We need a two-shell sorting and demolition grab for mini excavators of 2.5 to 4 tonnes, with a top that fits the Morin coupler. Our dealers keep turning away small demolition firms because we have nothing in this size. Plan on 200 a year. Dealers want to sell it at about €4,500, so it shouldn't cost us more than €2,200 to build.

It must carry 500 kg in the shut shells, press its edges together with 7.5 kN, open to at least a metre and work in a 500 mm trench. Aim for 190 kg complete. The carrier has one double-acting circuit, 25 to 30 L/min at 220 bar, with ISO 16028 size 12.5 couplings. Opening or shutting may take two seconds at the low flow. A burst hose mustn't drop the load. Drivers will drag it sideways with 20 kN at the edges. Count on 500,000 full-pressure grips in mud and concrete dust, a tenth with only one shell touching. Fines up to 20 mm should fall out. Worn edges must be renewable on site with hand tools, and dealers must be able to swap the top for another coupler.

The coupler's bar is 228 mm long: 96 diameter over the middle 120 mm, two grooves of 75 root diameter 167 mm apart, and 100 mm end collars. Each collar has a flat 39 mm from the axis, facing up and tilted 29° to the rear. The coupler's wedge needs a 40° notch, open to the rear, whose two faces would meet 174 mm behind and 121 mm below the bar's axis. We cut, weld and machine plate, and stock it in inch thicknesses. Nothing taller than 300 mm fits under our boring head, and there's no money for patterns or dies.

## Design

### Four load cases

The first case is a centred grip. In the second, one shell is blocked and takes the effort of both; a tenth of the grips are like that, and they size most of the mechanism. The third is the 20 kN sideways drag, and the fourth is 500 kg in the shut shells.

### A fixed top and one floating cylinder

A rotator would need a second oil circuit, which the carrier lacks, and would add mass and cost. The top is therefore fixed, and the driver turns the grab with the carrier.

Two cylinders, one per shell, would make the frame 158 mm longer. A cylinder of this design needs 158 mm between its eyes besides its stroke, so two with half the stroke each take 2 × (158 + 85) = 486 mm in line. One cylinder between levers on both shells needs 158 + 170 = 328 mm. It pushes both shells equally, and saves a valve and a set of seals. Its pins sit 36 mm inboard of the hinges, which puts the hinges 400 mm apart. The blades stand 386 mm outside them, so the grab opens to 2 × (200 + 386) = 1,172 mm.

### Bore against grip and time

At 220 bar a 70 mm bore pushes with 22 × 3,848 = 84.7 kN. The levers are 72 mm long and each shell swings 70.3°. Shut, the lever arm is 54.9 mm and the blades lie 481 mm below the hinges, so the grip is 84.7 × 54.9 / 481 = 9.7 kN. If friction takes a fifth, 7.7 kN remains. A 63 mm bore would leave 6.3 kN, which is too little.

Shutting uses 165 mm of stroke, or 0.64 L: 1.5 s at 25 L/min. Opening takes 1.0 s, thanks to the 40 mm rod.

### Keeping the shells in step

A floating cylinder alone would let one shell stay open. Toothed sectors would need a 200 mm pitch radius, and their open teeth would run in concrete dust. A link does the job with plain bushes on two pins. Its two 15.9 mm bars straddle the barrel and run from the left lever's upper pin to a pin 69 mm below the right hinge.

With one shell blocked nearly shut, the link carries 84.7 × 54.9 / 42.6 = 109 kN. Cylinder and link then load the left upper pin together with 193 kN. That bends the 40 mm pin to about 460 N/mm², so the pins are 42CrMo4 yielding at 650. The bronze bushes at the cylinder's base bear 84,700 / (2 × 35 × 40) = 30 N/mm².

### Short hinge pins

Shut, the barrel's underside is only 13.6 mm above the hinge axis, and a 40 mm pin reaches 20 mm. A through pin in the left hinge would foul it, so that hinge has two short pins, and the right one is built alike. Each pin is held by a shell lug and a lever with a frame boss between them.

With the left shell blocked, its two bosses share the 193 kN and the 19 kN at its blade: (193 + 19) / 2 = 106 kN each. On a bush 25 mm long that is 106 N/mm², hence hardened steel bushes, dust seals and a nipple sunk in each pin's head. Thrust washers take the side load, with 1 mm of play each way.

### The tube that twists

Lever and lug are welded to a cross tube. A blocked shell gets up to 2 × 84.7 × 0.072 = 12.2 kN·m, or 6.1 kN·m per lever. If the tube took all of it, its 76.2 mm bosses would see 77 N/mm² of shear; with only the 60 mm of its waist they would see 185, right beside the welds. So the full diameter runs through each lever and up to its lug. The tube is 63.5 mm inside the lug, and narrows to its waist only beyond the levers' welds. It is turned from S355 hollow bar. Each lever also runs on to the skin through a windowed arm, which relieves the tube at little mass.

### A frame that mustn't lean

The frame is two 12.7 mm side plates, a 19 mm top and a rolled 9.5 mm belly plate. As an open box it would take the drag by bending its sides flatwise: 10 kN × 236 / 2 mm on a seam 170 mm long gives 258 N/mm² at a weld. A 19 mm cross web braces the middle, with a window for cylinder, link and hose.

### Shells for rubble

Sides, skin, lips and blades are wear steel of 450 HB. The skin is 7.9 mm, rolled to one radius, with slots 25 mm wide for the fines. Each blade is bevelled on both long edges and held by five M12 screws. Turned end for end, it gives a second edge, and a hex key and a socket do the work. The shells are 440 mm wide, 446 over the tube's ends.

### A top that comes off

The head carries the coupler's bar and notch. Six M16 screws hold it straight on the frame, so a dealer can bolt on another head. A cradle with pins between the two would add 23 kg and 92 mm of height. The screws stand 68 mm from the middle, where a socket passes the uprights' welds. Shut, the drag puts 20 kN × 0.69 m = 13.8 kN·m on them, or about 30 kN on each outermost screw; class 10.9 has a proof load of 130 kN.

### Making 200 a year

Without patterns or dies, the structure is laser-cut stock plate and turned tube or bar; only the thick horn is flame cut. With its hinge bores upright, the frame is 231 mm tall over its bosses and fits under the boring head, so it is bored after welding, as are link and cylinder eyes. A shell doesn't fit. Its lugs and levers are bored loose, then welded in a jig on ground mandrels.

The cylinder is made in-house because stock ones of this stroke are longer between the eyes. Its barrel is honed after the port bosses are welded on. Bushes, seals, valve, fittings and hoses are bought.

### Oil and hoses

A dual pilot-operated check valve sits on the barrel and traps the oil if a hose bursts. Its relief opens at 250 bar. A second relief holds the opening line to 150 bar and spares the weld of the cylinder's cap. A steel pipe runs to the rod end. Two DN10 hoses of 1,500 mm in spiral guards end in flat-face couplings that match the carrier's.

### Assembly and service

The link goes into the frame first, then the right shell with the cylinder, then the left shell. The frame, hanging in a hoist, is moved 39 mm aside and 34 down so that the left upper pin can pass its edge. Hinge pins follow, then the link's lower pin, head and hoses. With the shells shut, both cylinder pins clear the frame, so the cylinder can be changed with the hinges in place.

### Check against the brief

- **Mass, 190 kg:** missed, at an estimated 195 kg. With the head pinned into a cradle it would be 218 kg, which is why the head bolts straight to the frame. The buyer must be asked about the 5 kg that are left.
- **500 kg load:** to be tested. With its weight midway between the hinges, it asks 2.45 kN × 200 / 54.9 = 8.9 kN of the cylinder, or 23 bar in the trapped oil. A slab merely pinched between the blades slips at about 2 × 0.3 × 7.7 = 4.6 kN, so it must weigh far less than 500 kg. The rating plate on the frame's side must name the 500 kg for the shut shells; the model doesn't give its wording yet. Slip tests must set a limit for pinched slabs, to stand beside it, and the manual keeps people clear of them.
- **Grip, 7.5 kN:** to be tested; 7.7 kN after friction is a thin margin.
- **Opening, one metre:** met, 1,172 mm between the blades and 1,032 mm between the side plates.
- **500 mm trench:** met, 446 mm.
- **Two seconds at 25 L/min:** met, 1.5 s shutting and 1.0 s opening.
- **Burst hose:** covered by the valve; leakage to be tested.
- **20 kN drag:** to be tested, above all at the frame's seams and the head's base plate.
- **500,000 grips:** to be tested. The welds at the frame's hinge bosses use an estimated 0.65 of their life. With 220 bar in the opening line the cylinder cap's weld would have the least in hand: it might last only 530,000 openings against the stop, so 500,000 would use 0.94. A crack there drops the load, so the valve's second relief holds that line to 150 bar: the weld then stands about (220 / 150)³ = 3.2 times as many openings, and 500,000 use 0.30, at the cost of a third of the opening force. What the grips take out of it, with 220 bar on the cap each time, must still be worked out. Wear in mud and concrete dust isn't shown: the cylinder's eyes and the link's upper bushes have no dust seals, so they need seals or a long run in grit.
- **Fines to 20 mm:** met, 25 mm slots.
- **Edges and top renewable:** met, with five M12 screws in each blade and six M16 through the top's base plate.
- **Coupler:** bar and notch follow the given sizes; gauge the first head on a coupler.
- **Oil couplings:** met, ISO 16028 size 12.5.
- **300 mm boring height:** met, 231 mm over the frame's bosses.
- **€2,200:** not costed; parts and shop hours must be priced before release. The fixed top, single cylinder and cut plate serve it.

Also open: the link's lower end hangs in the jaw, where rubble can strike it. Whether its hub and bars stand such blows must be worked out, or a guard added. The left lever's pin bores may bed in under blocked grips; the play that this leaves must be found, and the bores bushed if it is too much. One trade-off remains: the shells differ by up to about 1.6° in mid-travel.

The model that follows has no limit for pinched slabs yet, and the grips' share in the life of the cap's weld is still to be found. Both hold up its release, as do the buyer's answer on the mass, the costing, the rating plate's wording, the bushes without dust seals, the link's lower end and the left lever's bores.

design.py (build123d, millimetres) builds the pieces and their assembly, and ends with product, the parts list, where each made piece names the folder of its shop programs. Its other words: bodies: what moves as one, the first standing still; joins: how the copies of a body hold; joints: a tree, each at 0 in the pose drawn; stops: copies that meet at the end of a range; loops: pins that close a linkage; cables: drawn only; order: each copy with the way it comes from, and how far; show: about six seconds of the product at work; stands: false if it is held, hung or bolted down; mounted: what a wall, door or bench holds; slack: loose by nature, but captive; part_of: the larger machine; digs: goes into the ground; carries: the load of its use; yearly: how many are made in a year; spec: the ratings, loads, sizes and flows of such a product; drives: what moves each axis; tools: tool points with their payload. Part 1 of 2:

FILE: design.py
"""Two-shell sorting and demolition grab for a mini excavator, with a coupler head."""

from itertools import accumulate, pairwise
from math import asin, atan2, cos, degrees, dist, pi, radians, sin, tan

from build123d import *
from build123d import SkipClean


# Stock plate
T6, T8, T10, T13, T16, T19, T51 = 6.35, 7.94, 9.53, 12.7, 15.88, 19.05, 50.8
LEAD_IN = 1.0  # chamfer at bores and ends
WELD_PLAY = 0.4  # on the diameter, where a round piece is welded into a cut hole

# Frame; heights count from the hinge line
HINGE_X, HINGE_Z = 200, 350
FRAME_Y = 107  # outer faces
FRAME_NOSE_R = 40  # the sloping edges touch this circle about each hinge
EAR_R, EAR_BLEND = 46, 40  # an ear behind each lug rings the boss and gives its fillets their land
FLAG_WAY, FLAG_WAY_CORNER = 1, 10  # the ear is relieved by this much more than the lower pin's flag, which passes it
FRAME_TOP_X, FRAME_TOP_Z = 85, 190
TOP_LENGTH, TOP_WIDTH = 176, 196  # leaves a 9 mm ledge on each side plate for the corner weld
ARCH_R, ARCH_Z, ARCH_ANGLE = 237, -56, 26  # underside of the belly plate
BELLY_WIDTH = 218
CROSS_WEB_SNIPE = 8  # a cross web in the middle braces the frame against the carrier's push along y
WINDOW_Y, WINDOW_TOP, WINDOW_CORNER = 64, 175, 32  # the way through it for cylinder, link and hose
BOSS_D, BOSS_PLAY = 73.025, 0.3  # the play is on the diameter, in the side plate's hole
HEAD_SCREW_X, HEAD_SCREW_PITCH = 68, 74  # six M16, clear of the uprights' welds and near the frame's sides
RATING_PLATE, RATING_PLATE_Z = (90, 50, 1.5), 90

# Bearings
HINGE_D, STEEL_BUSH_D, HINGE_BUSH_LENGTH, DUST_SEAL_WIDTH = 40, 50, 25, 4
THRUST_D, THRUST_T, THRUST_SEAT_D, THRUST_RECESS = 60, 3, 60.4, 2  # a washer is bonded into each end of each boss
SIDE_PLAY = 1.0  # a side, between weldments that interleave; spacer sleeves in the welding jigs hold their widths to 0.3
LEVER_PIN_D, BUSH_D, EYE_BUSH_LENGTH, LINK_BUSH_LENGTH = 40, 44, 35, 15  # 30 N/mm2 on the cylinder's bronze bushes, 106 at most on the hardened ones
ROD_BUSH_LENGTH = 50  # these reach in under the rod
PIN_PLAY, BUSH_PRESS = 0.25, 0.06  # on the diameter; the welding jig holds a shell's bores in line to 0.2

# Shell; places count from its hinge, outward and up
SHELL_Y = 220  # outer faces
TUBE_AT, TUBE_D, TUBE_WALL, TUBE_PROUD = (70, 52), 57.15, 7.94, 3  # at the tube's ends
TUBE_BOSS_D, TUBE_SEAT_D, TUBE_WAIST_D = 76.2, 63.5, 60  # a boss through each lever up to its lug, the seat in the lug, and between the bosses
TUBE_BOSS_LAND, TUBE_SEAT_LAND, TUBE_BEVEL = 8, 10, 5  # room for the fillets beside lever and lug, and the boss's weld bevel at the lug
SEAT_TAPER, WAIST_BLEND = 20, 20  # the tube thins only beyond its welds
NOSE_R = 48
BACK_AT, BACK_R, BACK_ANGLE, ROOT_FLAT = (76, -150), 320, 60, 86
CROOK_AT, CROOK_R = (180, -42), 90
THROAT_AT, THROAT_R = (56, -159), 260
HEEL_Z = -293
TOE_PAD, TOE_GAP = (350, 380), 1  # stop faces that meet if the blades wear or are forced out of line: from and to, and their gap to the middle when shut
SIDE_HOLES, SIDE_HOLE_D = ((225, 88), (316, -18), (356, -174)), 12
SKIN_INSET, SKIN_FOOT = 2, 90
SLOT_WIDTH, SLOT_PITCH, SLOT_SPAN = 25, 120, 11.5  # span: degrees between the end centres
SLOT_ROWS = ((45, 3), (34, 4), (13, 3), (2, 4))  # angle and count
LUG_NOSE_R = 40
LUG_END_ANGLE, RIB_END_DEPTH = 57, 20  # its seam ends 20 mm short of the slots
LIP_Z, LIP_LAP = -324, 25  # its lower edge, and its lap inside the skin
BLADE_LENGTH, BLADE_HEIGHT, BEVEL_ANGLE, BEVEL_LAND = 400, 100, 30, 8  # the lands butt, and are too broad to ride over each other
BLADE_BOLTS, BLADE_BOLT_PITCH, BLADE_HOLE_D, COUNTERSINK_D = 5, 82, 13, 26.9  # M12 to ISO 10642
NUT_FLATS, NUT_HEIGHT = 19, 12  # M12 to DIN 980
NUT_WELL_D, NUT_WELL_DEPTH = 30, NUT_HEIGHT

# Levers and timing link
LEVER_Y, LEVER_R, LEVER_ANGLE, LEVER_EYE_R = 60.5, 72, 120, 40
BASE_PIN_EYE_R = 50  # cylinder and link bear on the base pin together, with 193 kN when the left shell alone is blocked
ARM_END_ANGLE, ARM_TOP_ANGLE = 54, 58  # each lever runs on to the skin, and spares the tube much of its torque
ARM_DIP_AT, ARM_DIP_R, ARM_CROOK_AT, ARM_CROOK_R = (70, 300), 200, (130, -75), 75  # the dip leaves room for the fillets over the tube's boss
ARM_WINDOW = (((141, 67), 23), ((205, 93), 10))  # centre and radius of each end; it leaves the arm a tie and a strut
LOWER_R, LOWER_ANGLE = 69, -84  # the arm under the right hinge keeps both shells in step
UPPER_FLAG_ANGLE, LOWER_FLAG_ANGLE = 8, 35
LINK_Y, LINK_EYE_R, LINK_HUB_EYE_R, LINK_WIDTH, LINK_BLEND = 43, 52, 44, 44, 20  # 109 kN either way with one shell blocked
LINK_FLAT = 35  # the large eye's straight sides, by which it is held for boring
LINK_NIPPLE_R, LINK_NIPPLE_ANGLE, LINK_SHOULDER = 66, 33, 8  # the nipple sits on a shoulder toward the shank, away from the eye's loaded walls
HUB_D, HUB_SPIGOT_D, HUB_NIPPLE_ANGLE, LINK_GREASE_D = 69.85, 60, 45, 5

# Flag pins
FLAG_R, FLAG_TIP_R, FLAG_PITCH, FLAG_HOLE_D = 29, 13, 47, 11
LEVER_FLAG_R = 25  # passes the frame's lower edge
FLAG_WASHER, HEAD_WASHER = (10.7, 16.6, 2), (17, 25.4, 3.4)  # wedge-locking washers to DIN 25201: bore, outside, thickness
PIN_PROUD, PIN_CHAMFER = 5, 2
WELL_D, WELL_DEPTH = 22, 9  # shelters the hinge pin's nipple
NIPPLE_D, NIPPLE_THREAD, GREASE_D, GREASE_CROSS_D = 8, 8, 7, 4  # M8 x 1 to DIN 71412
EYE_NIPPLE_ANGLE = 135

# Cylinder 70/40, shorter between its eyes than stock cylinders of this stroke; stations count along it from the base pin
BORE_D, ROD_D, BARREL_D, STROKE = 70, 40, 82.55, 170  # 5 mm stay in hand when the blades meet, for play and wear
EYE_D, EYE_FLAT, BASE_EYE_LENGTH, ROD_EYE_LENGTH = 76.2, 30, 84, 118
CAP_LENGTH, CAP_BEVEL = 12, 9  # a plug, flush in the barrel's end; its bevel and the barrel's make a 60 degree weld groove of that depth
PISTON_LENGTH, PISTON_D, PISTON_STEP, STEP_D = 36, 69.5, 9, 65
PISTON_GROOVES = ((11.5, 5.6, 67), (20, 4.2, 59), (27.5, 5.6, 67))  # from, width, root: guide ring, seal (ISO 7425), guide ring
PISTON_HOLE_D, PISTON_HOLE_R, PISTON_HOLE_DEPTH = 8.2, 23, 8  # for a face spanner, 320 N m
ROD_THREAD_D, ROD_THREAD_PITCH, ROD_SPIGOT_D, ROD_SPIGOT, ROD_RELIEF = 27, 2, 30, 12, (4, 24)  # the shoulder pushes; the full pull, at 150 bar, shears the thread with 41 N/mm2
BACKUP_T = 1.3
ROD_GROOVE = (3, 5.3, 26.8)  # for O-ring 26 x 2 between two back-up rings
ROD_NECK, ROD_NECK_D = 6, 30
GLAND_LENGTH, GLAND_FLANGE, GLAND_NOSE, GLAND_BORE = 42, 6, 5, 40.5
GLAND_THREAD_D, GLAND_THREAD_PITCH, GLAND_THREAD, GLAND_RELIEF = 75, 1.5, 16, (3, 72.7)  # over eight turns, sheared with 47 N/mm2 at full push
GLAND_RING_GROOVE = (8, 5.3, 65.3)  # for O-ring 65 x 3 and a back-up ring behind it
GLAND_GROOVES = ((3, 15, 43), (22, 8, 50), (35, 5, 48))  # guide ring, rod seal (ISO 5597), wiper (ISO 6195 A)
WIPER_MOUTH_D, WIPER_LIP = 45.5, 3  # the lip stands free in the mouth (ISO 6195 A)
SPANNER_HOLE_D, SPANNER_HOLE_R, SPANNER_HOLE_DEPTH = 6.2, 32, 5
BARREL_RELIEF, BARREL_RAMP, BARREL_BEVEL = (3, 75.4), 2.5, 2.5  # thread relief, ramp for the seals, weld bevel
SPIGOT_PLAY = 0.1
PORT_D, PORT_PITCH, PORT_DEPTH = 16.66, 1.337, 12  # G 3/8 to ISO 1179
PORT_BOSS_D, PORT_BOSS_FOOT, PORT_TOP, OIL_HOLE_D = 25.4, 38, 54, 7
BASE_PORT, BASE_OIL_HOLE, ROD_PORT = 51, 47.5, 249
BONDED_SEAL_D, BONDED_SEAL_T = 24, 1.5
VALVE_FROM, VALVE_LENGTH, VALVE_WIDTH, VALVE_HEIGHT = 30, 100, 72, 32
CLOSING_PORT_Y, OPENING_PORT_Y, PASSAGE_D = 21, 24, 9
SADDLE_AT, SADDLE_WIDTH, SADDLE_FOOT, VALVE_SCREW_Y = 95, 68, 28, 25  # two M8 screws take the hoses' pull off the banjo bolt
BANJO_D, BANJO_HEIGHT, PIPE_D, PIPE_THREAD_D = 26, 18, 12, 13.16
FITTING_AF, ADAPTER_HEX, ADAPTER_NOSE, HOSE_END_LENGTH = 22, 7, 11, 36

# Hoses
HOSE_D, FERRULE_D, GUARD_WALL, GUARD_WIDTH, GUARD_PITCH = 18, 24, 1.6, 7.5, 14
HOSE_LENGTH, HOSE_GRIP = 1500, 20  # between the ferrules, and inside one
GUARD_WRAP, GUARD_SQUEEZE = 15, 0.4  # a guard's last turn springs round the ferrule
SOCKET_D, SOCKET_LENGTH, PLUG_D, PLUG_LENGTH = 39, 125, 30, 90  # flat-face couplings to ISO 16028

# Head; heights count from the floor
HEAD_WIDTH, HEAD_LENGTH = 176, 320
BAR_Y, BAR_Z, BAR_D, COLLAR_D, GROOVE_D = -130, 780, 96, 100, 75  # Morin diabolo
BAR_STATIONS = (60, 68, 80, 87, 109, 114)  # sleeve, its shoulder, groove from and to, collar from and to
SHOULDER_D = 84
BAR_FLAT, BAR_FLAT_ANGLE = 39, 29
UPRIGHT_FRONT, UPRIGHT_KNEE, SADDLE_ANGLES = -148, 698, (210, 350)
UPRIGHT_BACK = ((125, 0), (108, 33), (44, 84), (98, 85), (108, 136), (0, 198))  # y and height over the head base
WEB_Y, WEB_TOP = -130, 730
HORN = ((-70, 728), (28, 728), (28, 814), (-70, 788))
HORN_CORNER = 16


def polar(radius, angle, about=(0, 0)):
    return about[0] + radius * cos(radians(angle)), about[1] + radius * sin(radians(angle))


FRAME_INNER = FRAME_Y - T13
BUSH_FROM = THRUST_RECESS + DUST_SEAL_WIDTH
BOSS_LENGTH, BOSS_GAP = HINGE_BUSH_LENGTH + 2 * BUSH_FROM, THRUST_T - THRUST_RECESS + SIDE_PLAY
BOSS_Y = LEVER_Y + T16 + BOSS_GAP
LUG_Y = BOSS_Y + BOSS_LENGTH + BOSS_GAP
ARCH_AT = (0, ARCH_Z - ARCH_R)
HEAD_Z = HINGE_Z + FRAME_TOP_Z + T19
HEAD_TOP = HEAD_Z + T16
SHELL_INNER = SHELL_Y - T13
TUBE_BORE = TUBE_D - 2 * TUBE_WALL
TUBE_END, TUBE_BOSS_FROM, TUBE_SEAT_END = SHELL_Y + TUBE_PROUD, LEVER_Y - TUBE_BOSS_LAND, LUG_Y + T13 + TUBE_SEAT_LAND
WAIST_END = TUBE_BOSS_FROM - (TUBE_BOSS_D - TUBE_WAIST_D) / 2
TUBE_SHANK = [(TUBE_D - 2 * LEAD_IN, TUBE_END), (TUBE_D, TUBE_END - LEAD_IN), (TUBE_D, TUBE_SEAT_END + SEAT_TAPER), (TUBE_SEAT_D, TUBE_SEAT_END), (TUBE_SEAT_D, LUG_Y),
              (TUBE_BOSS_D - 2 * TUBE_BEVEL, LUG_Y), (TUBE_BOSS_D, LUG_Y - TUBE_BEVEL)]  # from its end to its boss
SKIN_R = BACK_R - SKIN_INSET
SKIN_ROOT = ROOT_FLAT - SKIN_INSET
LIP_X = BACK_AT[0] + SKIN_R - T8  # the face on which the blade lies
TIP_RADIUS = dist((0, 0), (LIP_X, HINGE_Z))
SWING = round(degrees(asin(HINGE_X / TIP_RADIUS) + atan2(LIP_X, HINGE_Z)) - 0.1, 1)  # each shell, until the blades meet
LIP_HEIGHT = BACK_AT[1] - SKIN_FOOT + LIP_LAP - LIP_Z
BLADE_BOLT_Z = BLADE_HEIGHT / 2 - HINGE_Z
BEVEL_RUN = (T16 - BEVEL_LAND) / tan(radians(BEVEL_ANGLE))
BLADE_EDGE = BLADE_HEIGHT / 2
BLADE_SECTION = [(-BLADE_EDGE, 0), (BLADE_EDGE, 0), (BLADE_EDGE, BEVEL_LAND), (BLADE_EDGE - BEVEL_RUN, T16), (BEVEL_RUN - BLADE_EDGE, T16), (-BLADE_EDGE, BEVEL_LAND)]
UPPER_PIN, LOWER_PIN = polar(LEVER_R, LEVER_ANGLE), polar(LOWER_R, LOWER_ANGLE)
UPPER_KEEPER, LOWER_KEEPER = polar(FLAG_PITCH, UPPER_FLAG_ANGLE, UPPER_PIN), polar(FLAG_PITCH, LOWER_FLAG_ANGLE, LOWER_PIN)
BASE_PIN_AT = (-HINGE_X - UPPER_PIN[0], HINGE_Z + UPPER_PIN[1])
LINK_PIN_AT = (HINGE_X + LOWER_PIN[0], HINGE_Z + LOWER_PIN[1])
LINK_LENGTH = dist(BASE_PIN_AT, LINK_PIN_AT)
LINK_ANGLE = degrees(atan2(LINK_PIN_AT[1] - BASE_PIN_AT[1], LINK_PIN_AT[0] - BASE_PIN_AT[0]))
HUB_LENGTH = 2 * (LINK_Y + T16)
HINGE_PIN_GRIP = LUG_Y + T13 - LEVER_Y - 0.5
HINGE_GREASE_Z = BOSS_Y + BOSS_LENGTH / 2 - LUG_Y - T13
LEVER_PIN_GRIP = 2 * (LEVER_Y + T16) + 3
PIN_HEAD = T8 + PIN_PROUD
RETRACTED = -2 * BASE_PIN_AT[0]
BARREL_FROM = EYE_FLAT
PISTON_FROM = BARREL_FROM + CAP_LENGTH
GLAND_FROM = PISTON_FROM + PISTON_LENGTH + STROKE
BARREL_LENGTH = GLAND_FROM + GLAND_LENGTH - GLAND_FLANGE - BARREL_FROM
ROD_FROM = PISTON_FROM + 1
ROD_LENGTH = RETRACTED - EYE_FLAT - ROD_FROM
ROD_SHOULDER = PISTON_LENGTH - 1
VALVE_FOOT = PORT_TOP + BONDED_SEAL_T
BLADE_BOLT_PLACES = [((k - (BLADE_BOLTS - 1) / 2) * BLADE_BOLT_PITCH, 0) for k in range(BLADE_BOLTS)]
HEAD_SCREW_PLACES = [(s * HEAD_SCREW_X, k * HEAD_SCREW_PITCH) for s in (-1, 1) for k in (-1, 0, 1)]
SLOTS = [(angle, (k - (count - 1) / 2) * SLOT_PITCH) for angle, count in SLOT_ROWS for k in range(count)]
SPANNER_HOLES, PISTON_HOLES = ([polar(r, a) for a in (45, 135, 225, 315)] for r in (SPANNER_HOLE_R, PISTON_HOLE_R))
VALVE_SCREW_PLACES = (-VALVE_SCREW_Y, VALVE_SCREW_Y)


def outline(*corners):
    """A face drawn anticlockwise round (centre, radius) corners with tangent lines: radius 0 is sharp, a negative one hollow."""
    ways = []
    for (a, ra), (b, rb) in zip(corners, corners[1:] + corners[:1]):
        ways.append(degrees(atan2(b[1] - a[1], b[0] - a[0]) - asin((rb - ra) / dist(a, b))))
    with BuildSketch() as sketch:
        with BuildLine():
            for k, (at, r) in enumerate(corners):
                come, go = ways[k - 1], ways[k]
                turn = (go - come) % 360 - 360 * (r < 0)
                if r:
                    ThreePointArc(*(polar(r, come + f * turn - 90, at) for f in (0, 0.5, 1)))
                to, r_to = corners[(k + 1) % len(corners)]
                Line(polar(r, go - 90, at), polar(r_to, go - 90, to))
        make_face()
    return sketch.sketch


def sketch_corners(sketch, centres, radius):
    """The vertices of a sketch that lie on circles of that radius."""
    return [v for v in sketch.vertices() if any(abs(dist((v.X, v.Y), at) - radius) < 0.01 for at in centres)]


def half_section(*points):
    """The half section of a turned piece from (diameter, z) points, ready to revolve about z."""
    with BuildSketch(Plane.XZ) as sketch:
        with BuildLine():
            Polyline([(d / 2, z) for d, z in points], close=True)
        make_face()
    return sketch.sketch


def sleeve_section(bore, outside, length, inner=0.0, outer=0.0):
    """The half section of a ring, with a chamfer inside and outside at both ends."""
    inside = [(bore + 2 * inner, length), (bore, length - inner), (bore, inner), (bore + 2 * inner, 0)] if inner else [(bore, length), (bore, 0)]
    skin = [(outside - 2 * outer, 0), (outside, outer), (outside, length - outer), (outside - 2 * outer, length)] if outer else [(outside, 0), (outside, length)]
    return half_section(*skin, *inside)


def groove(start, width, root, face):
    return [(face, start), (root, start), (root, start + width), (face, start + width)]


def bores(places, d, depth, lead_in=LEAD_IN):
    """What a boring bar takes out of a plate: pin bores with a lead-in at both mouths."""
    with BuildPart() as one:
        revolve(half_section((0, 0), (d + 2 * lead_in, 0), (d, lead_in), (d, depth - lead_in), (d + 2 * lead_in, depth), (0, depth)), Axis.Z)
    return [Pos(*at) * one.part for at in places]


def blind_hole(d, depth):
    """A drilled blind hole that goes down from z = 0, with the drill's point."""
    with BuildPart() as part:
        revolve(half_section((0, 0), (d, 0), (d, -depth), (0, -depth - 0.3 * d)), Axis.Z)
    return part.part


def flat_bar(length, width, thickness):
    with BuildPart() as part:
        with BuildSketch():
            Rectangle(length, width)
        extrude(amount=thickness)
    return part.part


def ring(bore, outside, length, inner=0.0, outer=0.0):
    with BuildPart() as part:
        revolve(sleeve_section(bore, outside, length, inner, outer), Axis.Z)
    return part.part


# Frame


def make_frame_side():
    foot, arch_end = polar(ARCH_R, 90 - ARCH_ANGLE, ARCH_AT), polar(ARCH_R + T10, 90 - ARCH_ANGLE, ARCH_AT)
    hinges, flag_ways = [(s * HINGE_X, 0) for s in (-1, 1)], [(s * LINK_PIN_AT[0], LOWER_PIN[1]) for s in (-1, 1)]
    blank = outline((foot, 0), ((HINGE_X, 0), FRAME_NOSE_R), ((FRAME_TOP_X, FRAME_TOP_Z), 0), ((-FRAME_TOP_X, FRAME_TOP_Z), 0), ((-HINGE_X, 0), FRAME_NOSE_R), ((-foot[0], foot[1]), 0))
    with BuildPart() as part:
        with BuildSketch() as sketch:
            add(blank)
            with Locations(hinges):
                Circle(EAR_R)
            fillet(sketch_corners(sketch, hinges, EAR_R), EAR_BLEND)
            with Locations(flag_ways):
                Circle(LEVER_FLAG_R + FLAG_WAY, mode=Mode.SUBTRACT)
            fillet(sketch_corners(sketch, flag_ways, LEVER_FLAG_R + FLAG_WAY), FLAG_WAY_CORNER)
            with BuildLine():
                ThreePointArc(arch_end, (0, ARCH_Z + T10), (-arch_end[0], arch_end[1]))
                Polyline((-arch_end[0], arch_end[1]), ARCH_AT, arch_end)
            make_face(mode=Mode.SUBTRACT)
            with Locations(hinges):
                Circle((BOSS_D + BOSS_PLAY) / 2, mode=Mode.SUBTRACT)
        extrude(amount=T13)
    return part.part


def make_frame_top():
    with BuildPart() as part:
        with BuildSketch():
            RectangleRounded(TOP_LENGTH, TOP_WIDTH, 3)
            with Locations(HEAD_SCREW_PLACES):
                Circle(16 / 2, mode=Mode.SUBTRACT)  # M16
        extrude(amount=T19)
    return part.part


def make_belly_plate():
    with BuildPart() as part:
        with BuildSketch(Plane.YZ.rotated((0, -ARCH_ANGLE, 0))):
            with Locations((0, ARCH_R + T10 / 2)):
                Rectangle(BELLY_WIDTH, T10)
        revolve(axis=Axis.Y, revolution_arc=2 * ARCH_ANGLE)
    return part.part


def make_cross_web():
    """An arch that stands on the belly plate and is welded to both sides and the top; y counts from the hinge line"""
    foot = ARCH_Z + T10
    with BuildPart() as part:
        with BuildSketch() as sketch:
            with Locations((0, foot)):
                Rectangle(2 * FRAME_INNER, FRAME_TOP_Z - foot, align=(Align.CENTER, Align.MIN))
            chamfer(sketch.vertices(), CROSS_WEB_SNIPE)  # the long seams run through
            with Locations((0, WINDOW_TOP)):
                RectangleRounded(2 * WINDOW_Y, 2 * FRAME_TOP_Z, WINDOW_CORNER, align=(Align.CENTER, Align.MAX), mode=Mode.SUBTRACT)
        extrude(amount=T19)
    return part.part


def make_hinge_boss():
    """Both ends are recessed for the thrust washers."""
    ease = LEAD_IN / 2
    half = [(STEEL_BUSH_D, THRUST_RECESS + ease), (STEEL_BUSH_D + 2 * ease, THRUST_RECESS), (THRUST_SEAT_D, THRUST_RECESS), (THRUST_SEAT_D, 0), (BOSS_D - 2 * LEAD_IN, 0), (BOSS_D, LEAD_IN)]
    with BuildPart() as part:
        revolve(half_section(*half, *[(d, BOSS_LENGTH - z) for d, z in half[::-1]]), Axis.Z)
    return part.part


# Shells


def root_point(radius, flat):
    """The upper end of the straight that follows the shell's back at that radius."""
    return polar(flat, BACK_ANGLE + 90, polar(radius, BACK_ANGLE, BACK_AT))


def make_shell_side():
    back, throat = BACK_AT[0] + BACK_R, THROAT_AT[0] + THROAT_R
    pad = [(x, (TOE_GAP - HINGE_X - x * cos(radians(SWING))) / sin(radians(SWING))) for x in TOE_PAD]  # upright when the grab is shut
    blank = outline((TUBE_AT, NOSE_R), (CROOK_AT, -CROOK_R), (THROAT_AT, -THROAT_R), ((throat, HEEL_Z), 0), (pad[0], 0), (pad[1], 0), ((back, pad[1][1]), 0), (BACK_AT, BACK_R), (root_point(BACK_R, ROOT_FLAT), 0))
    with BuildPart() as part:
        with BuildSketch():
            add(blank)
            with Locations(TUBE_AT):
                Circle((TUBE_D + WELD_PLAY) / 2, mode=Mode.SUBTRACT)
            with Locations(*SIDE_HOLES):  # for bolt-on closing plates
                Circle(SIDE_HOLE_D / 2, mode=Mode.SUBTRACT)
        extrude(amount=T13)
    return part.part


def make_skin():
    """About the axis of its roll, which is z."""
    inner = SKIN_R - T8
    with BuildPart() as slot:
        with BuildSketch(Plane.XZ.rotated((0, 0, -SLOT_SPAN / 2))):
            with Locations((SKIN_R - T8 / 2, 0)):
                Rectangle(2 * T8, SLOT_WIDTH)
        revolve(axis=Axis.Z, revolution_arc=SLOT_SPAN)
        with PolarLocations(SKIN_R - T8 / 2, 2, -SLOT_SPAN / 2, 2 * SLOT_SPAN):
            Cylinder(SLOT_WIDTH / 2, 3 * T8, rotation=(0, 90, 0))
    with BuildSketch() as section:
        with BuildLine():
            for r in (inner, SKIN_R):
                Line((r, -SKIN_FOOT), (r, 0))
                CenterArc((0, 0), r, 0, BACK_ANGLE)
                PolarLine(polar(r, BACK_ANGLE), SKIN_ROOT, BACK_ANGLE + 90)
            Line((inner, -SKIN_FOOT), (SKIN_R, -SKIN_FOOT))
            PolarLine(polar(SKIN_ROOT, BACK_ANGLE + 90, polar(inner, BACK_ANGLE)), T8, BACK_ANGLE)
        make_face()
    with SkipClean(), BuildPart() as part:
        for start, end in pairwise((-SHELL_INNER, -SLOT_PITCH / 2, SLOT_PITCH / 2, SHELL_INNER)):
            extrude(Pos(0, 0, start) * section.sketch, amount=end - start, dir=(0, 0, 1), clean=False)
        add([Pos(0, 0, across) * Rot(0, 0, angle) * slot.part for angle, across in SLOTS], mode=Mode.SUBTRACT, clean=False)
    return part.part


def make_cross_tube():
    """The shell's spine, with z = 0 in its middle. The levers slide onto its bosses, and the lugs stop against them."""
    half = [(TUBE_BORE, TUBE_END), *TUBE_SHANK, (TUBE_BOSS_D, TUBE_BOSS_FROM), (TUBE_WAIST_D, WAIST_END)]
    section = half_section(*half, *[(d, -z) for d, z in half[::-1]])
    with BuildPart() as part:
        revolve(section, Axis.Z)
        fillet(part.edges().filter_by(GeomType.CIRCLE).sort_by(lambda edge: abs(edge.center().Z))[:2], WAIST_BLEND)
    return part.part


def under_skin():
    """The room inside the skin: lugs and levers are trimmed to it."""
    inner = SKIN_R - T8
    return outline(((-HINGE_X, -HINGE_Z), 0), ((BACK_AT[0] + inner, -HINGE_Z), 0), (BACK_AT, inner), (root_point(inner, 4 * SKIN_ROOT), 0))


def rib_end(angle):
    """The two corners of a rib's end that stands square to the skin at that angle."""
    return [(polar(SKIN_R - T8 + way * RIB_END_DEPTH, angle, BACK_AT), 0) for way in (-1, 1)]


def make_hinge_lug():
    blank = outline(((0, 0), LUG_NOSE_R), *rib_end(LUG_END_ANGLE), (root_point(SKIN_R - T8, SKIN_ROOT), 0))
    with BuildPart() as part:
        with BuildSketch():
            add(blank)
            add(under_skin(), mode=Mode.INTERSECT)
            with Locations(TUBE_AT):
                Circle((TUBE_SEAT_D + WELD_PLAY) / 2, mode=Mode.SUBTRACT)
            with Locations((FLAG_PITCH, 0)):
                Circle(10 / 2, mode=Mode.SUBTRACT)  # M10 for the flag
        extrude(amount=T13)
        add(bores([(0, 0)], HINGE_D, T13), mode=Mode.SUBTRACT)
    return part.part


def lever(underside, upper_eye_r, pins, keepers):
    blank = outline(*underside, *rib_end(ARM_END_ANGLE), rib_end(ARM_TOP_ANGLE)[1], (ARM_DIP_AT, -ARM_DIP_R), (UPPER_PIN, upper_eye_r))
    window = outline(*ARM_WINDOW)
    with BuildPart() as part:
        with BuildSketch():
            add(blank)
            add(under_skin(), mode=Mode.INTERSECT)
            add(window, mode=Mode.SUBTRACT)
            with Locations(TUBE_AT):
                Circle((TUBE_BOSS_D + WELD_PLAY) / 2, mode=Mode.SUBTRACT)
            with Locations(keepers):
                Circle(10 / 2, mode=Mode.SUBTRACT)  # M10 for the flag
        extrude(amount=T16)
        add(bores([(0, 0)], HINGE_D, T16) + bores(pins, LEVER_PIN_D, T16), mode=Mode.SUBTRACT)
    return part.part


def make_left_lever():
    return lever([((0, 0), LEVER_EYE_R)], BASE_PIN_EYE_R, [UPPER_PIN], [UPPER_KEEPER])


def make_right_lever():
    return lever([(LOWER_PIN, LEVER_EYE_R), (ARM_CROOK_AT, -ARM_CROOK_R)], LEVER_EYE_R, [UPPER_PIN, LOWER_PIN], [UPPER_KEEPER, LOWER_KEEPER])


def make_lip():
    """It laps the skin and carries the blade on z = 0; the screw heads lie flush in its inner face. The bolt row lies on x."""
    with BuildPart() as part:
        with BuildSketch():
            with Locations((0, LIP_Z - BLADE_BOLT_Z)):
                Rectangle(2 * SHELL_INNER, LIP_HEIGHT, align=(Align.CENTER, Align.MIN))
        extrude(amount=T13)
        with Locations([(*at, T13) for at in BLADE_BOLT_PLACES]):
            CounterSinkHole(BLADE_HOLE_D / 2, COUNTERSINK_D / 2, counter_sink_angle=90)
    return part.part


def make_blade():
    """Reversible: it lies on the lip with z = 0, and both long edges are bevelled on the outside, where the nuts are sunk, so that the shell's inside stays smooth."""
    with BuildPart() as part:
        with BuildSketch(Plane.YZ):
            Polygon(*BLADE_SECTION, align=None)
        extrude(amount=BLADE_LENGTH / 2, both=True)
        with Locations([(*at, T16) for at in BLADE_BOLT_PLACES]):
            CounterBoreHole(BLADE_HOLE_D / 2, NUT_WELL_D / 2, NUT_WELL_DEPTH)
    return part.part


# Pins; z = 0 is the underside of the flag


def pin_section(d, grip):
    d -= PIN_PLAY
    return half_section((0, -grip), (d - 2 * PIN_CHAMFER, -grip), (d, PIN_CHAMFER - grip), (d, PIN_HEAD - LEAD_IN), (d - 2 * LEAD_IN, PIN_HEAD), (0, PIN_HEAD))


def make_hinge_pin():
    floor = PIN_HEAD - WELL_DEPTH
    with BuildPart() as part:
        revolve(pin_section(HINGE_D, HINGE_PIN_GRIP), Axis.Z)
        with Locations((0, 0, PIN_HEAD)):
            Hole(WELL_D / 2, WELL_DEPTH)
        with Locations((0, 0, floor)):
            Hole(NIPPLE_D / 2, NIPPLE_THREAD)
            Hole(GREASE_D / 2, floor - HINGE_GREASE_Z + GREASE_CROSS_D)  # grease way
        with BuildSketch(Plane.YZ):
            with Locations((0, HINGE_GREASE_Z)):
                Circle(GREASE_CROSS_D / 2)
        extrude(amount=HINGE_D, mode=Mode.SUBTRACT)
    return part.part


def plain_pin(d, grip):
    with BuildPart() as part:
        revolve(pin_section(d, grip), Axis.Z)
    return part.part


def make_lever_pin():
    return plain_pin(LEVER_PIN_D, LEVER_PIN_GRIP)


def flag(pin_d, radius, pitch, thickness):
    blank = outline(((0, 0), radius), ((pitch, 0), FLAG_TIP_R))
    with BuildPart() as part:
        with BuildSketch():
            add(blank)
            Circle((pin_d - PIN_PLAY + WELD_PLAY) / 2, mode=Mode.SUBTRACT)
            with Locations((pitch, 0)):
                Circle(FLAG_HOLE_D / 2, mode=Mode.SUBTRACT)
        extrude(amount=thickness)
    return part.part


def make_hinge_flag():
    return flag(HINGE_D, FLAG_R, FLAG_PITCH, T8)


def make_lever_flag():
    return flag(LEVER_PIN_D, LEVER_FLAG_R, FLAG_PITCH, T6)


# Timing link


def make_link_bar():
    """The eye for the base pin lies at the origin; the hub is welded into the other."""
    seat = polar(LINK_NIPPLE_R, LINK_NIPPLE_ANGLE)
    tip, foot = (polar(reach, LINK_NIPPLE_ANGLE + 90, seat) for reach in (LINK_SHOULDER, -LINK_WIDTH / 2))
    side = [foot, tip, (LINK_FLAT, LINK_EYE_R)]
    blank = outline(((0, 0), LINK_EYE_R), *(((x, -y), 0) for x, y in side[::-1]), *((at, 0) for at in side))
    on_seat = Pos(*seat, T16 / 2) * Rot(0, 0, LINK_NIPPLE_ANGLE) * Rot(0, 90, 0)
    core = blind_hole(NIPPLE_D - 1, NIPPLE_THREAD + 3)
    with BuildPart() as part:
        with BuildSketch() as sketch:
            add(blank)
            with Locations((LINK_LENGTH, 0)):
                Circle(LINK_HUB_EYE_R)
            Rectangle(LINK_LENGTH, LINK_WIDTH, align=(Align.MIN, Align.CENTER))
            fillet([v for v in sketch.vertices() if abs(abs(v.Y) - LINK_WIDTH / 2) < 0.01], LINK_BLEND)
            with Locations((LINK_LENGTH, 0)):
                Circle((HUB_SPIGOT_D + WELD_PLAY) / 2, mode=Mode.SUBTRACT)
        extrude(amount=T16)
        add(bores([(0, 0)], STEEL_BUSH_D, T16, LEAD_IN / 2), mode=Mode.SUBTRACT)
        with Locations(on_seat):
            Hole(NIPPLE_D / 2, NIPPLE_THREAD)
            Hole(LINK_GREASE_D / 2, LINK_NIPPLE_R)
        add(on_seat * core, mode=Mode.SUBTRACT)
    return part.part


def make_link_hub():
    """It spaces the bars, and encloses the lower pin between two sealed bushes."""
    end, ease = HUB_LENGTH, LEAD_IN / 2
    half = [(STEEL_BUSH_D, ease), (STEEL_BUSH_D + 2 * ease, 0), (HUB_SPIGOT_D - 2 * LEAD_IN, 0), (HUB_SPIGOT_D, LEAD_IN), (HUB_SPIGOT_D, T16), (HUB_D, T16)]
    with BuildPart() as part:
        revolve(half_section(*half, *[(d, end - z) for d, z in half[::-1]]), Axis.Z)
        with BuildSketch(Plane.YZ):
            with Locations((0, end / 2)):
                Circle(NIPPLE_D / 2)
        extrude(amount=HUB_D, mode=Mode.SUBTRACT)
    return part.part


# Cylinder; its ports look along x


def eye(length):
    with BuildPart() as part:
        revolve(sleeve_section(BUSH_D, EYE_D, length, LEAD_IN, LEAD_IN), Axis.Z)
        with Locations((EYE_FLAT, 0, 0)):  # weld land
            Box(EYE_D, EYE_D, length, align=(Align.MIN, Align.CENTER, Align.MIN), mode=Mode.SUBTRACT)
        with BuildSketch(Plane.YZ.rotated((0, 0, EYE_NIPPLE_ANGLE))):
            with Locations((0, length / 2)):
                Circle(NIPPLE_D / 2)
        extrude(amount=EYE_D, mode=Mode.SUBTRACT)
    return part.part


def make_base_eye():
    return eye(BASE_EYE_LENGTH)


def make_rod_eye():
    return eye(ROD_EYE_LENGTH)


def make_cylinder_cap():
    plug, ease = BORE_D - SPIGOT_PLAY, LEAD_IN / 2
    with BuildPart() as part:
        revolve(half_section((0, 0), (plug - 2 * CAP_BEVEL, 0), (plug, CAP_BEVEL), (plug, CAP_LENGTH - ease), (plug - 2 * ease, CAP_LENGTH), (0, CAP_LENGTH)), Axis.Z)
    return part.part


def make_barrel():
    end = BARREL_LENGTH
    thread = end - GLAND_THREAD
    relief = thread - BARREL_RELIEF[0]
    with BuildPart() as part:
        revolve(half_section((BORE_D + 2 * BARREL_BEVEL, 0), (BARREL_D, 0), (BARREL_D, end), (GLAND_THREAD_D, end), (GLAND_THREAD_D, thread), (BARREL_RELIEF[1], thread), (BARREL_RELIEF[1], relief),
                             (BORE_D + 2 * LEAD_IN, relief), (BORE_D, relief - BARREL_RAMP), (BORE_D, CAP_BEVEL)), Axis.Z)
        with BuildSketch(Plane.YZ):
            with Locations((0, BASE_OIL_HOLE - BARREL_FROM), (0, ROD_PORT - BARREL_FROM)):
                Circle(OIL_HOLE_D / 2)
        extrude(amount=BARREL_D, mode=Mode.SUBTRACT)
    return part.part


def make_port_boss():
    """z = 0 is the barrel's axis, which runs along y."""
    with BuildPart() as part:
        with BuildSketch(Plane.XY.offset(PORT_BOSS_FOOT)):
            Circle(PORT_BOSS_D / 2)
            Circle(PORT_D / 2, mode=Mode.SUBTRACT)
        extrude(amount=PORT_TOP - PORT_BOSS_FOOT)
        Cylinder(BARREL_D / 2, 2 * PORT_BOSS_D, rotation=(90, 0, 0), mode=Mode.SUBTRACT)
    return part.part


def make_valve_saddle():
    """Welded across the barrel, whose axis is z; the valve lies on its top edge."""
    with BuildPart() as part:
        with BuildSketch():
            with Locations((0, SADDLE_FOOT)):
                Rectangle(SADDLE_WIDTH, VALVE_FOOT - SADDLE_FOOT, align=(Align.CENTER, Align.MIN))
            Circle(BARREL_D / 2, mode=Mode.SUBTRACT)
        extrude(amount=T19)
        with BuildSketch(Plane.XZ):
            with Locations([(x, T19 / 2) for x in VALVE_SCREW_PLACES]):
                Circle(8 / 2)  # M8
        extrude(amount=-VALVE_FOOT, mode=Mode.SUBTRACT)
    return part.part


def make_piston_rod():
    spigot, spigot_from = ROD_SPIGOT_D - SPIGOT_PLAY, ROD_SHOULDER - ROD_SPIGOT
    with BuildPart() as part:
        revolve(half_section((0, 0), (ROD_THREAD_D - 3, 0), (ROD_THREAD_D, 1.5), *groove(spigot_from - ROD_RELIEF[0], *ROD_RELIEF, ROD_THREAD_D), (spigot - 2 * LEAD_IN, spigot_from), (spigot, spigot_from + LEAD_IN),
                             *groove(spigot_from + ROD_GROOVE[0], *ROD_GROOVE[1:], spigot), (spigot, ROD_SHOULDER), (ROD_D - 2 * LEAD_IN, ROD_SHOULDER), (ROD_D, ROD_SHOULDER + 3 * LEAD_IN),
                             (ROD_D, ROD_LENGTH - ROD_NECK), (ROD_NECK_D, ROD_LENGTH), (0, ROD_LENGTH)), Axis.Z)
    return part.part


def make_piston():
    seat = PISTON_LENGTH - ROD_SPIGOT - LEAD_IN
    with BuildPart() as part:
        revolve(half_section((ROD_THREAD_D, 0), (STEP_D, 0), (STEP_D, PISTON_STEP), (PISTON_D, PISTON_STEP), *(p for g in PISTON_GROOVES for p in groove(*g, PISTON_D)), (PISTON_D, PISTON_LENGTH),
                             (ROD_SPIGOT_D + 2 * LEAD_IN, PISTON_LENGTH), (ROD_SPIGOT_D, PISTON_LENGTH - 2 * LEAD_IN), (ROD_SPIGOT_D, seat), (ROD_THREAD_D, seat)), Axis.Z)
        with BuildSketch(Plane.YZ):
            with Locations((0, PISTON_STEP / 2)):
                Circle(5 / 2)  # M5 set screw
        extrude(amount=-PISTON_D, mode=Mode.SUBTRACT)
        add([Pos(*at) * Rot(180, 0, 0) * blind_hole(PISTON_HOLE_D, PISTON_HOLE_DEPTH) for at in PISTON_HOLES], mode=Mode.SUBTRACT)
    return part.part


def make_gland():
    seat, flange = BORE_D - SPIGOT_PLAY, GLAND_LENGTH - GLAND_FLANGE
    thread = flange - GLAND_THREAD
    inside = [(GLAND_BORE, 0), *(p for g in GLAND_GROOVES for p in groove(*g, GLAND_BORE))][:-1] + [(WIPER_MOUTH_D, sum(GLAND_GROOVES[2][:2])), (WIPER_MOUTH_D, GLAND_LENGTH)]
    with BuildPart() as part:
        revolve(half_section((STEP_D, 0), (STEP_D, GLAND_NOSE), (seat - 2 * LEAD_IN, GLAND_NOSE), (seat, GLAND_NOSE + LEAD_IN), *groove(*GLAND_RING_GROOVE, seat), (seat, thread), (GLAND_THREAD_D - 3, thread), (GLAND_THREAD_D, thread + 1.5),
                             *groove(flange - GLAND_RELIEF[0], *GLAND_RELIEF, GLAND_THREAD_D)[:3], (BARREL_D, flange), (BARREL_D, GLAND_LENGTH - LEAD_IN), (BARREL_D - 2 * LEAD_IN, GLAND_LENGTH), *inside[::-1]), Axis.Z)
        add([Pos(*at, GLAND_LENGTH) * blind_hole(SPANNER_HOLE_D, SPANNER_HOLE_DEPTH) for at in SPANNER_HOLES], mode=Mode.SUBTRACT)
    return part.part


# Head; plates that stand along y are drawn with y as their x


def make_head_base():
    with BuildPart() as part:
        with BuildSketch():
            RectangleRounded(HEAD_WIDTH, HEAD_LENGTH, 4)
            with Locations(HEAD_SCREW_PLACES):
                Circle(17.5 / 2, mode=Mode.SUBTRACT)  # for M16
        extrude(amount=T16)
    return part.part


def make_upright():
    """It stands on y = 0."""
    bar = (BAR_Y, BAR_Z - HEAD_TOP)
    front, back = (polar(BAR_D / 2, a, bar) for a in SADDLE_ANGLES)
    knee = (UPRIGHT_FRONT, UPRIGHT_KNEE - HEAD_TOP)
    with BuildPart() as part:
        with BuildSketch() as sketch:
            with BuildLine():
                Polyline(knee, (UPRIGHT_FRONT, 0), *UPRIGHT_BACK, back)
                ThreePointArc(back, polar(BAR_D / 2, 270, bar), front)
                TangentArc(knee, front, tangent=(0, 1))
            make_face()
            fillet([v for v in sketch.vertices() if any(dist((v.X, v.Y), at) < 0.01 for at in UPRIGHT_BACK[1:])], 8)
        extrude(amount=T19)
    return part.part


def make_head_web():
    return flat_bar(T51, WEB_TOP - HEAD_TOP, T13)


def make_horn():
    with BuildPart() as part:
        with BuildSketch() as sketch:
            Polygon(*[(y, z - HEAD_TOP) for y, z in HORN], align=None)
            fillet(sketch.vertices().sort_by(Axis.Y)[-1], HORN_CORNER)
        extrude(amount=T51)
    return part.part


def make_head_bar():
    """The flats on its collars look along x."""
    sleeve, shoulder, groove_from, groove_to, collar, end = BAR_STATIONS
    half = [(BAR_D, sleeve), (SHOULDER_D, shoulder), (GROOVE_D, groove_from), (GROOVE_D, groove_to), (COLLAR_D, collar), (COLLAR_D, end - 2), (COLLAR_D - 4, end), (0, end)]
    with BuildPart() as part:
        revolve(half_section(*[(d, -z) for d, z in half[::-1]], *half), Axis.Z)
        with Locations((BAR_FLAT, 0, (groove_from + end) / 2 + 2), (BAR_FLAT, 0, -(groove_from + end) / 2 - 2)):
            Box(COLLAR_D, COLLAR_D, end - groove_from, align=(Align.MIN, Align.CENTER, Align.CENTER), mode=Mode.SUBTRACT)
    return part.part

# Bought parts


def hex_screw(d, length, flats, head):
    with BuildPart() as part:
        with BuildSketch():
            RegularPolygon(flats / 2, 6, major_radius=False)
        extrude(amount=head)
        revolve(half_section((0, 0), (1.2 * flats, 0), (1.2 * flats, head - 1), (flats, head), (0, head)), Axis.Z, mode=Mode.INTERSECT)
        Cylinder(d / 2, length, align=(Align.CENTER, Align.CENTER, Align.MAX))
    return part.part


def make_flag_bolt():
    return hex_screw(10, 20, 16, 6.4)


def socket_screw(section, flats, top, depth):
    with BuildPart() as part:
        revolve(section, Axis.Z)
        with BuildSketch(Plane.XY.offset(top)):
            RegularPolygon(flats / 2, 6, major_radius=False)
        extrude(amount=-depth, mode=Mode.SUBTRACT)
    return part.part


def make_head_screw():
    return hex_screw(16, 40, 24, 10)


def make_valve_screw():
    return socket_screw(half_section((0, -45), (8, -45), (8, 0), (13, 0), (13, 7.2), (11.6, 8), (0, 8)), 6, 8, 4.4)


def make_blade_screw():
    return socket_screw(half_section((0, -30), (12, -30), (12, -7.44), (26.88, 0), (0, 0)), 8, 0, 5.3)


def make_set_screw():
    return socket_screw(half_section((0, -12), (3.8, -12), (5, -11.4), (5, 0), (0, 0)), 2.5, 0, 4.7)


def make_blade_nut():
    with BuildPart() as part:
        with BuildSketch():
            RegularPolygon(NUT_FLATS / 2, 6, major_radius=False)
        extrude(amount=NUT_HEIGHT)
        revolve(half_section((12, 0), (NUT_FLATS, 0), (NUT_FLATS + 3, 1), (NUT_FLATS + 3, NUT_HEIGHT - 3), (15, NUT_HEIGHT), (12, NUT_HEIGHT)), Axis.Z, mode=Mode.INTERSECT)
    return part.part


def guide_ring(bore, outside, width):
    """Cut from strip, with a gap by which it opens."""
    with BuildPart() as part:
        revolve(sleeve_section(bore, outside, width), Axis.Z, revolution_arc=356)
    return part.part


def make_grease_nipple():
    with BuildPart() as part:
        with BuildSketch():
            RegularPolygon(9 / 2, 6, major_radius=False)
        extrude(amount=3)
        revolve(half_section((0, -5.5), (NIPPLE_D, -5.5), (NIPPLE_D, 0), (5, 0), (5, 5.5), (6.5, 7), (6.5, 8), (4, 9.5), (0, 9.5)), Axis.Z)
        with Locations((0, 0, -5.5)):
            Hole(1.5, 9)
    return part.part


def make_hinge_bush():
    with BuildPart() as part:
        revolve(sleeve_section(HINGE_D, STEEL_BUSH_D + BUSH_PRESS, HINGE_BUSH_LENGTH, LEAD_IN / 2, LEAD_IN / 2), Axis.Z)
        with Locations((0, 0, HINGE_BUSH_LENGTH / 2)):
            Cylinder(HINGE_D / 2 + 1, GREASE_CROSS_D, mode=Mode.SUBTRACT)  # grease groove
    return part.part


def make_link_bush():
    with BuildPart() as part:
        revolve(sleeve_section(LEVER_PIN_D, STEEL_BUSH_D + BUSH_PRESS, LINK_BUSH_LENGTH, 0.3, 0.5), Axis.Z)
        with BuildSketch(Plane.YZ):
            with Locations((0, LINK_BUSH_LENGTH / 2)):
                Circle(GREASE_CROSS_D / 2)
        extrude(amount=STEEL_BUSH_D, mode=Mode.SUBTRACT)
    return part.part


def turned(*points):
    with BuildPart() as part:
        revolve(half_section(*points), Axis.Z)
    return part.part


def make_dust_seal():
    return turned((STEEL_BUSH_D + 0.2, 0), (STEEL_BUSH_D + 0.2, DUST_SEAL_WIDTH), (HINGE_D + 5, DUST_SEAL_WIDTH), (HINGE_D - 1.4, DUST_SEAL_WIDTH - 0.5), (HINGE_D - 1.4, DUST_SEAL_WIDTH - 1.5), (HINGE_D + 3, 0))


def make_rod_seal():
    """A U-cup, open toward the oil."""
    root, width = GLAND_GROOVES[1][2], GLAND_GROOVES[1][1] - 1
    return turned((ROD_D - 1, 0), (ROD_D + 3, 0), (ROD_D + 5, 3), (root - 3, 0), (root + 0.8, 0), (root, width), (ROD_D + 0.4, width))


def make_wiper():
    """Its foot snaps into the groove; its lip reaches out through the gland's mouth."""
    root, width = GLAND_GROOVES[2][2], GLAND_GROOVES[2][1] - 0.3
    tip = width + WIPER_LIP
    return turned((ROD_D + 2, 0), (root + 0.4, 0), (root + 0.4, width), (WIPER_MOUTH_D - 0.5, width), (ROD_D + 1.5, tip), (ROD_D - 0.8, tip), (ROD_D + 2, width - 1))


def o_ring(bore, cord):
    with BuildPart() as part:
        Torus((bore + cord) / 2, cord / 2)
    return part.part


def make_holding_valve():
    """Two pilot-operated checks, a relief from the base end into the opening line, and one from that line into the closing line. It stands on x = 0; z counts from the base pin."""
    mid, end, pipe = VALVE_HEIGHT / 2, VALVE_FROM + VALVE_LENGTH, BANJO_HEIGHT / 2
    check = end - 20
    with BuildPart() as part:
        with Locations((0, 0, VALVE_FROM)):
            Box(VALVE_HEIGHT, VALVE_WIDTH, VALVE_LENGTH, align=(Align.MIN, Align.CENTER, Align.MIN))
        with BuildSketch(Plane.XZ):  # cartridge heads
            with Locations((mid, (BASE_PORT + SADDLE_AT) / 2), (mid, check)):
                RegularPolygon(FITTING_AF / 2, 6, major_radius=False)
        extrude(amount=VALVE_WIDTH / 2 + 6, both=True)
        with BuildSketch(Plane.YZ):
            with Locations((0, BASE_PORT)):
                Circle(PORT_D / 2 + 0.2)
            with Locations([(y, SADDLE_AT) for y in VALVE_SCREW_PLACES]):
                Circle(8.5 / 2)
        extrude(amount=VALVE_HEIGHT, mode=Mode.SUBTRACT)
        with Locations((mid, CLOSING_PORT_Y, VALVE_FROM), (mid, OPENING_PORT_Y, end)):
            Hole(PORT_D / 2, PORT_DEPTH + 1)
        with Locations((pipe, 0, end)):
            Hole(PIPE_THREAD_D / 2, PORT_DEPTH)
            Hole(PASSAGE_D / 2, end - check + PASSAGE_D / 3)
        for y, start, stop in ((CLOSING_PORT_Y, VALVE_FROM, BASE_PORT + 5), (OPENING_PORT_Y, check - 5, end)):
            with Locations((mid, y, (start + stop) / 2)):
                Cylinder(PASSAGE_D / 2, stop - start, mode=Mode.SUBTRACT)
        for x, y, z in ((mid, CLOSING_PORT_Y, BASE_PORT), ((mid + pipe) / 2, OPENING_PORT_Y, check)):
            with Locations((x, y / 2, z)):
                Cylinder(PASSAGE_D / 2 - 0.5, y, rotation=(90, 0, 0), mode=Mode.SUBTRACT)
    return part.part


def make_banjo_pipe():
    """From the valve to the rod port; its axis is z, which counts from the base pin."""
    face = VALVE_FROM + VALVE_LENGTH
    with BuildPart() as part:
        revolve(half_section((0, face - 10), (PIPE_THREAD_D, face - 10), (PIPE_THREAD_D, face), (PIPE_D, face), (PIPE_D, ROD_PORT), (0, ROD_PORT)), Axis.Z)
        with BuildSketch(Plane.XY.offset(face)):
            RegularPolygon(17 / 2, 6, major_radius=False, rotation=30)
        extrude(amount=20)
        with Locations((0, 0, ROD_PORT)):
            Cylinder(BANJO_D / 2, BANJO_HEIGHT, rotation=(0, 90, 0))
            Cylinder(PORT_D / 2 + 0.2, BANJO_HEIGHT, rotation=(0, 90, 0), mode=Mode.SUBTRACT)
            Cylinder(PASSAGE_D / 2, ROD_PORT, align=(Align.CENTER, Align.CENTER, Align.MAX), mode=Mode.SUBTRACT)
    return part.part


def banjo_length(grip):
    return grip + 2 * BONDED_SEAL_T + PORT_DEPTH - 1


def banjo_bolt(grip):
    waist = -BONDED_SEAL_T - grip / 2
    bolt = hex_screw(PORT_D, banjo_length(grip), FITTING_AF, 8)
    with BuildPart() as part:
        add(bolt)
        revolve(half_section((PORT_D - 3, waist - 5), (PORT_D + 1, waist - 5), (PORT_D + 1, waist + 5), (PORT_D - 3, waist + 5)), Axis.Z, mode=Mode.SUBTRACT)
        with Locations((0, 0, waist + 5)):
            Cylinder(PASSAGE_D / 2, banjo_length(grip), align=(Align.CENTER, Align.CENTER, Align.MAX), mode=Mode.SUBTRACT)
        with Locations((0, 0, waist)):
            Cylinder(OIL_HOLE_D / 2, 2 * PORT_D, rotation=(90, 0, 0), mode=Mode.SUBTRACT)
    return part.part


def make_port_adapter():
    with BuildPart() as part:
        with BuildSketch():
            RegularPolygon(FITTING_AF / 2, 6, major_radius=False)
        extrude(amount=ADAPTER_HEX)
        with BuildSketch(Plane.XY.offset(-PORT_DEPTH)):
            Circle(PORT_D / 2)
        extrude(amount=PORT_DEPTH + ADAPTER_HEX + ADAPTER_NOSE)
        Hole(PASSAGE_D / 2)
    return part.part


def make_hose_end():
    """A swivel nut and the ferrule that is crimped on the hose."""
    nut = ADAPTER_NOSE + 3
    with BuildPart() as part:
        with BuildSketch():
            RegularPolygon(FITTING_AF / 2, 6, major_radius=False)
        extrude(amount=nut)
        revolve(half_section((0, nut), (FERRULE_D - 6, nut), (FERRULE_D, nut + 3), (FERRULE_D, HOSE_END_LENGTH), (0, HOSE_END_LENGTH)), Axis.Z)
        Hole(PORT_D / 2, ADAPTER_NOSE - 1)
        Hole(PASSAGE_D / 2)
    return part.part


def coupling(body_d, length, nose):
    """Ferrule, spanner flats and body of a flat-face coupling; the hose enters at z = 0."""
    with BuildPart() as part:
        revolve(half_section((0, 0), (FERRULE_D, 0), (FERRULE_D, 22), (body_d - 3, 26), (body_d - 3, 44), *nose, (0, length)), Axis.Z)
        with BuildSketch(Plane.XY.offset(26)):
            RegularPolygon(body_d / 2 - 1, 6, major_radius=False)
        extrude(amount=16)
        Hole(HOSE_D / 2, HOSE_GRIP)
        Hole(PASSAGE_D / 2, length / 2)
    return part.part


def make_coupling_socket():
    return coupling(SOCKET_D, SOCKET_LENGTH, [(SOCKET_D - 3, 70), (SOCKET_D, 72), *groove(96, 3, SOCKET_D - 2, SOCKET_D), (SOCKET_D, SOCKET_LENGTH - 2), (SOCKET_D - 4, SOCKET_LENGTH)])


def make_coupling_plug():
    return coupling(PLUG_D, PLUG_LENGTH, [(PLUG_D - 3, 64), *groove(68, 4, 21, 24.5), (24.5, PLUG_LENGTH)])


# Both hoses are 1,500 long, to reach the couplings on the carrier's arm with slack for the curl. They lie coiled in the shells' roots
HOSE_STUB = BONDED_SEAL_T + ADAPTER_HEX + 1 + HOSE_END_LENGTH
HOSE_START_Z = BASE_PIN_AT[1] + VALVE_FOOT + VALVE_HEIGHT / 2
CLOSING_START = (BASE_PIN_AT[0] + VALVE_FROM - HOSE_STUB, -CLOSING_PORT_Y, HOSE_START_Z)
OPENING_START = (BASE_PIN_AT[0] + VALVE_FROM + VALVE_LENGTH + HOSE_STUB, -OPENING_PORT_Y, HOSE_START_Z)
HOSE_WAYS = {
    "closing": ([CLOSING_START, (-256, -14, 461), (-299, 10, 472), (-324, 19, 539), (-263, -105, 600), (-279, -165, 536), (-311, -173, 435), (-355, -147, 374), (-373, -82, 351), (-371, 0, 392), (-345, 55, 491),
                (-295, 17, 565), (-267, -110, 536), (-298, -147, 448), (-335, -148, 326), (-332, -159, 240)], (-1, 0, 0), (-0.05, 0, -1)),
    "opening": ([OPENING_START, (78, -32, 476), (160, -46, 477), (298, -77, 479), (365, -57, 542), (360, 90, 535), (325, 109, 509), (268, 106, 486), (234, 61, 469), (270, -108, 513), (291, -155, 464),
                (331, -151, 403), (406, -150, 373), (504, -188, 339), (566, -166, 239), (545, -120, 130)], (1, 0, 0), (0, 0.3, -1)),
}
GUARD_FROM = {"closing": 8, "opening": 1005}  # a second length of guard covers the opening hose up to there, from the valve to the end of its loop


def hose_line(name):
    points, first, last = HOSE_WAYS[name]
    run = [0, *accumulate(dist(a, b) for a, b in pairwise(points))]
    return Edge.make_spline([Vector(p) for p in points], [Vector(first).normalized(), Vector(last).normalized()], parameters=run, scale=False)


def spiral_guard(line, run):
    """A plastic strip wound round the last run of a hose, as it lies; its last turn grips the ferrule there."""
    length, steps = line.length, 8
    turns = int((run + GUARD_WRAP - GUARD_WIDTH) / GUARD_PITCH)
    rails, side = [[], [], [], []], Vector(0, 1, 0)
    for k in range(turns * steps + 1):
        past = GUARD_WRAP - (turns - k / steps) * GUARD_PITCH
        along = min(1 + past / length, 1)
        way = line.tangent_at(along)
        at = line.position_at(along) + way * max(past, 0)
        bore = HOSE_D + (FERRULE_D - GUARD_SQUEEZE - HOSE_D) * min(max((past + GUARD_WIDTH) / GUARD_PITCH + 1, 0), 1)
        side = (side - way * side.dot(way)).normalized()
        out = side * cos(2 * pi * k / steps) + way.cross(side) * sin(2 * pi * k / steps)
        for rail, (up, on) in zip(rails, ((0, -1), (0, 1), (1, 1), (1, -1))):
            rail.append(at + out * (bore / 2 + up * GUARD_WALL) + way * on * GUARD_WIDTH / 2)
    faces = [Face(Wire.make_polygon([rail[k] for rail in rails])) for k in (0, -1)]
    for turn in range(turns):
        edges = [Edge.make_spline(rail[turn * steps:(turn + 1) * steps + 1], parameters=list(range(steps + 1))) for rail in rails]
        faces += [Face.make_surface_from_curves(a, b) for a, b in zip(edges, edges[1:] + edges[:1])]
    with BuildPart() as part:
        add(Solid(Shell(faces)).fix(), clean=False)
    return part.part


# Places
RIGHT = Pos(HINGE_X, 0, HINGE_Z)
LEFT = Rot(0, 0, 180) * RIGHT
SHELLS = (RIGHT, LEFT)
FRAME = Pos(0, 0, HINGE_Z)
BELLY = FRAME * Pos(0, 0, ARCH_AT[1])
CYLINDER = Location(Plane((BASE_PIN_AT[0], 0, BASE_PIN_AT[1]), x_dir=(0, 0, 1), z_dir=(1, 0, 0)))
LINK = Pos(BASE_PIN_AT[0], 0, BASE_PIN_AT[1]) * Rot(0, -LINK_ANGLE, 0)


def facing(y, at=(0, 0), turn=0, way=None):
    """On the plane at y, with z pointing away from the middle (or along way, -1 or 1) and x turned up by turn."""
    way = way or (1 if y > 0 else -1)
    return Pos(at[0], y, at[1]) * Rot(-90 * way, 0, 0) * Rot(0, 0, -way * turn)


def pair(inner, thickness, at=(0, 0)):
    """Two like plates, front and back, with their inner faces that far from the middle."""
    return [facing(-inner, at), facing(inner + thickness, at, way=-1)]


def along_y(x, y, z):
    return Location(Plane((x, y, z), x_dir=(0, 1, 0), z_dir=(1, 0, 0)))


def pair_along_y(inner, thickness, z, y=0):
    return [along_y(inner, y, z), along_y(-inner - thickness, y, z)]


def on_port(station, height):
    return CYLINDER * Pos(height, 0, station) * Rot(0, 90, 0)


def hose_tip(name):
    points, _, last = HOSE_WAYS[name]
    return Location(Plane(points[-1], z_dir=last))


HINGES = [shell * facing(way * BOSS_Y) for shell in SHELLS for way in (-1, 1)]
HINGE_PINS = [shell * facing(way * (LUG_Y + T13)) for shell in SHELLS for way in (-1, 1)]
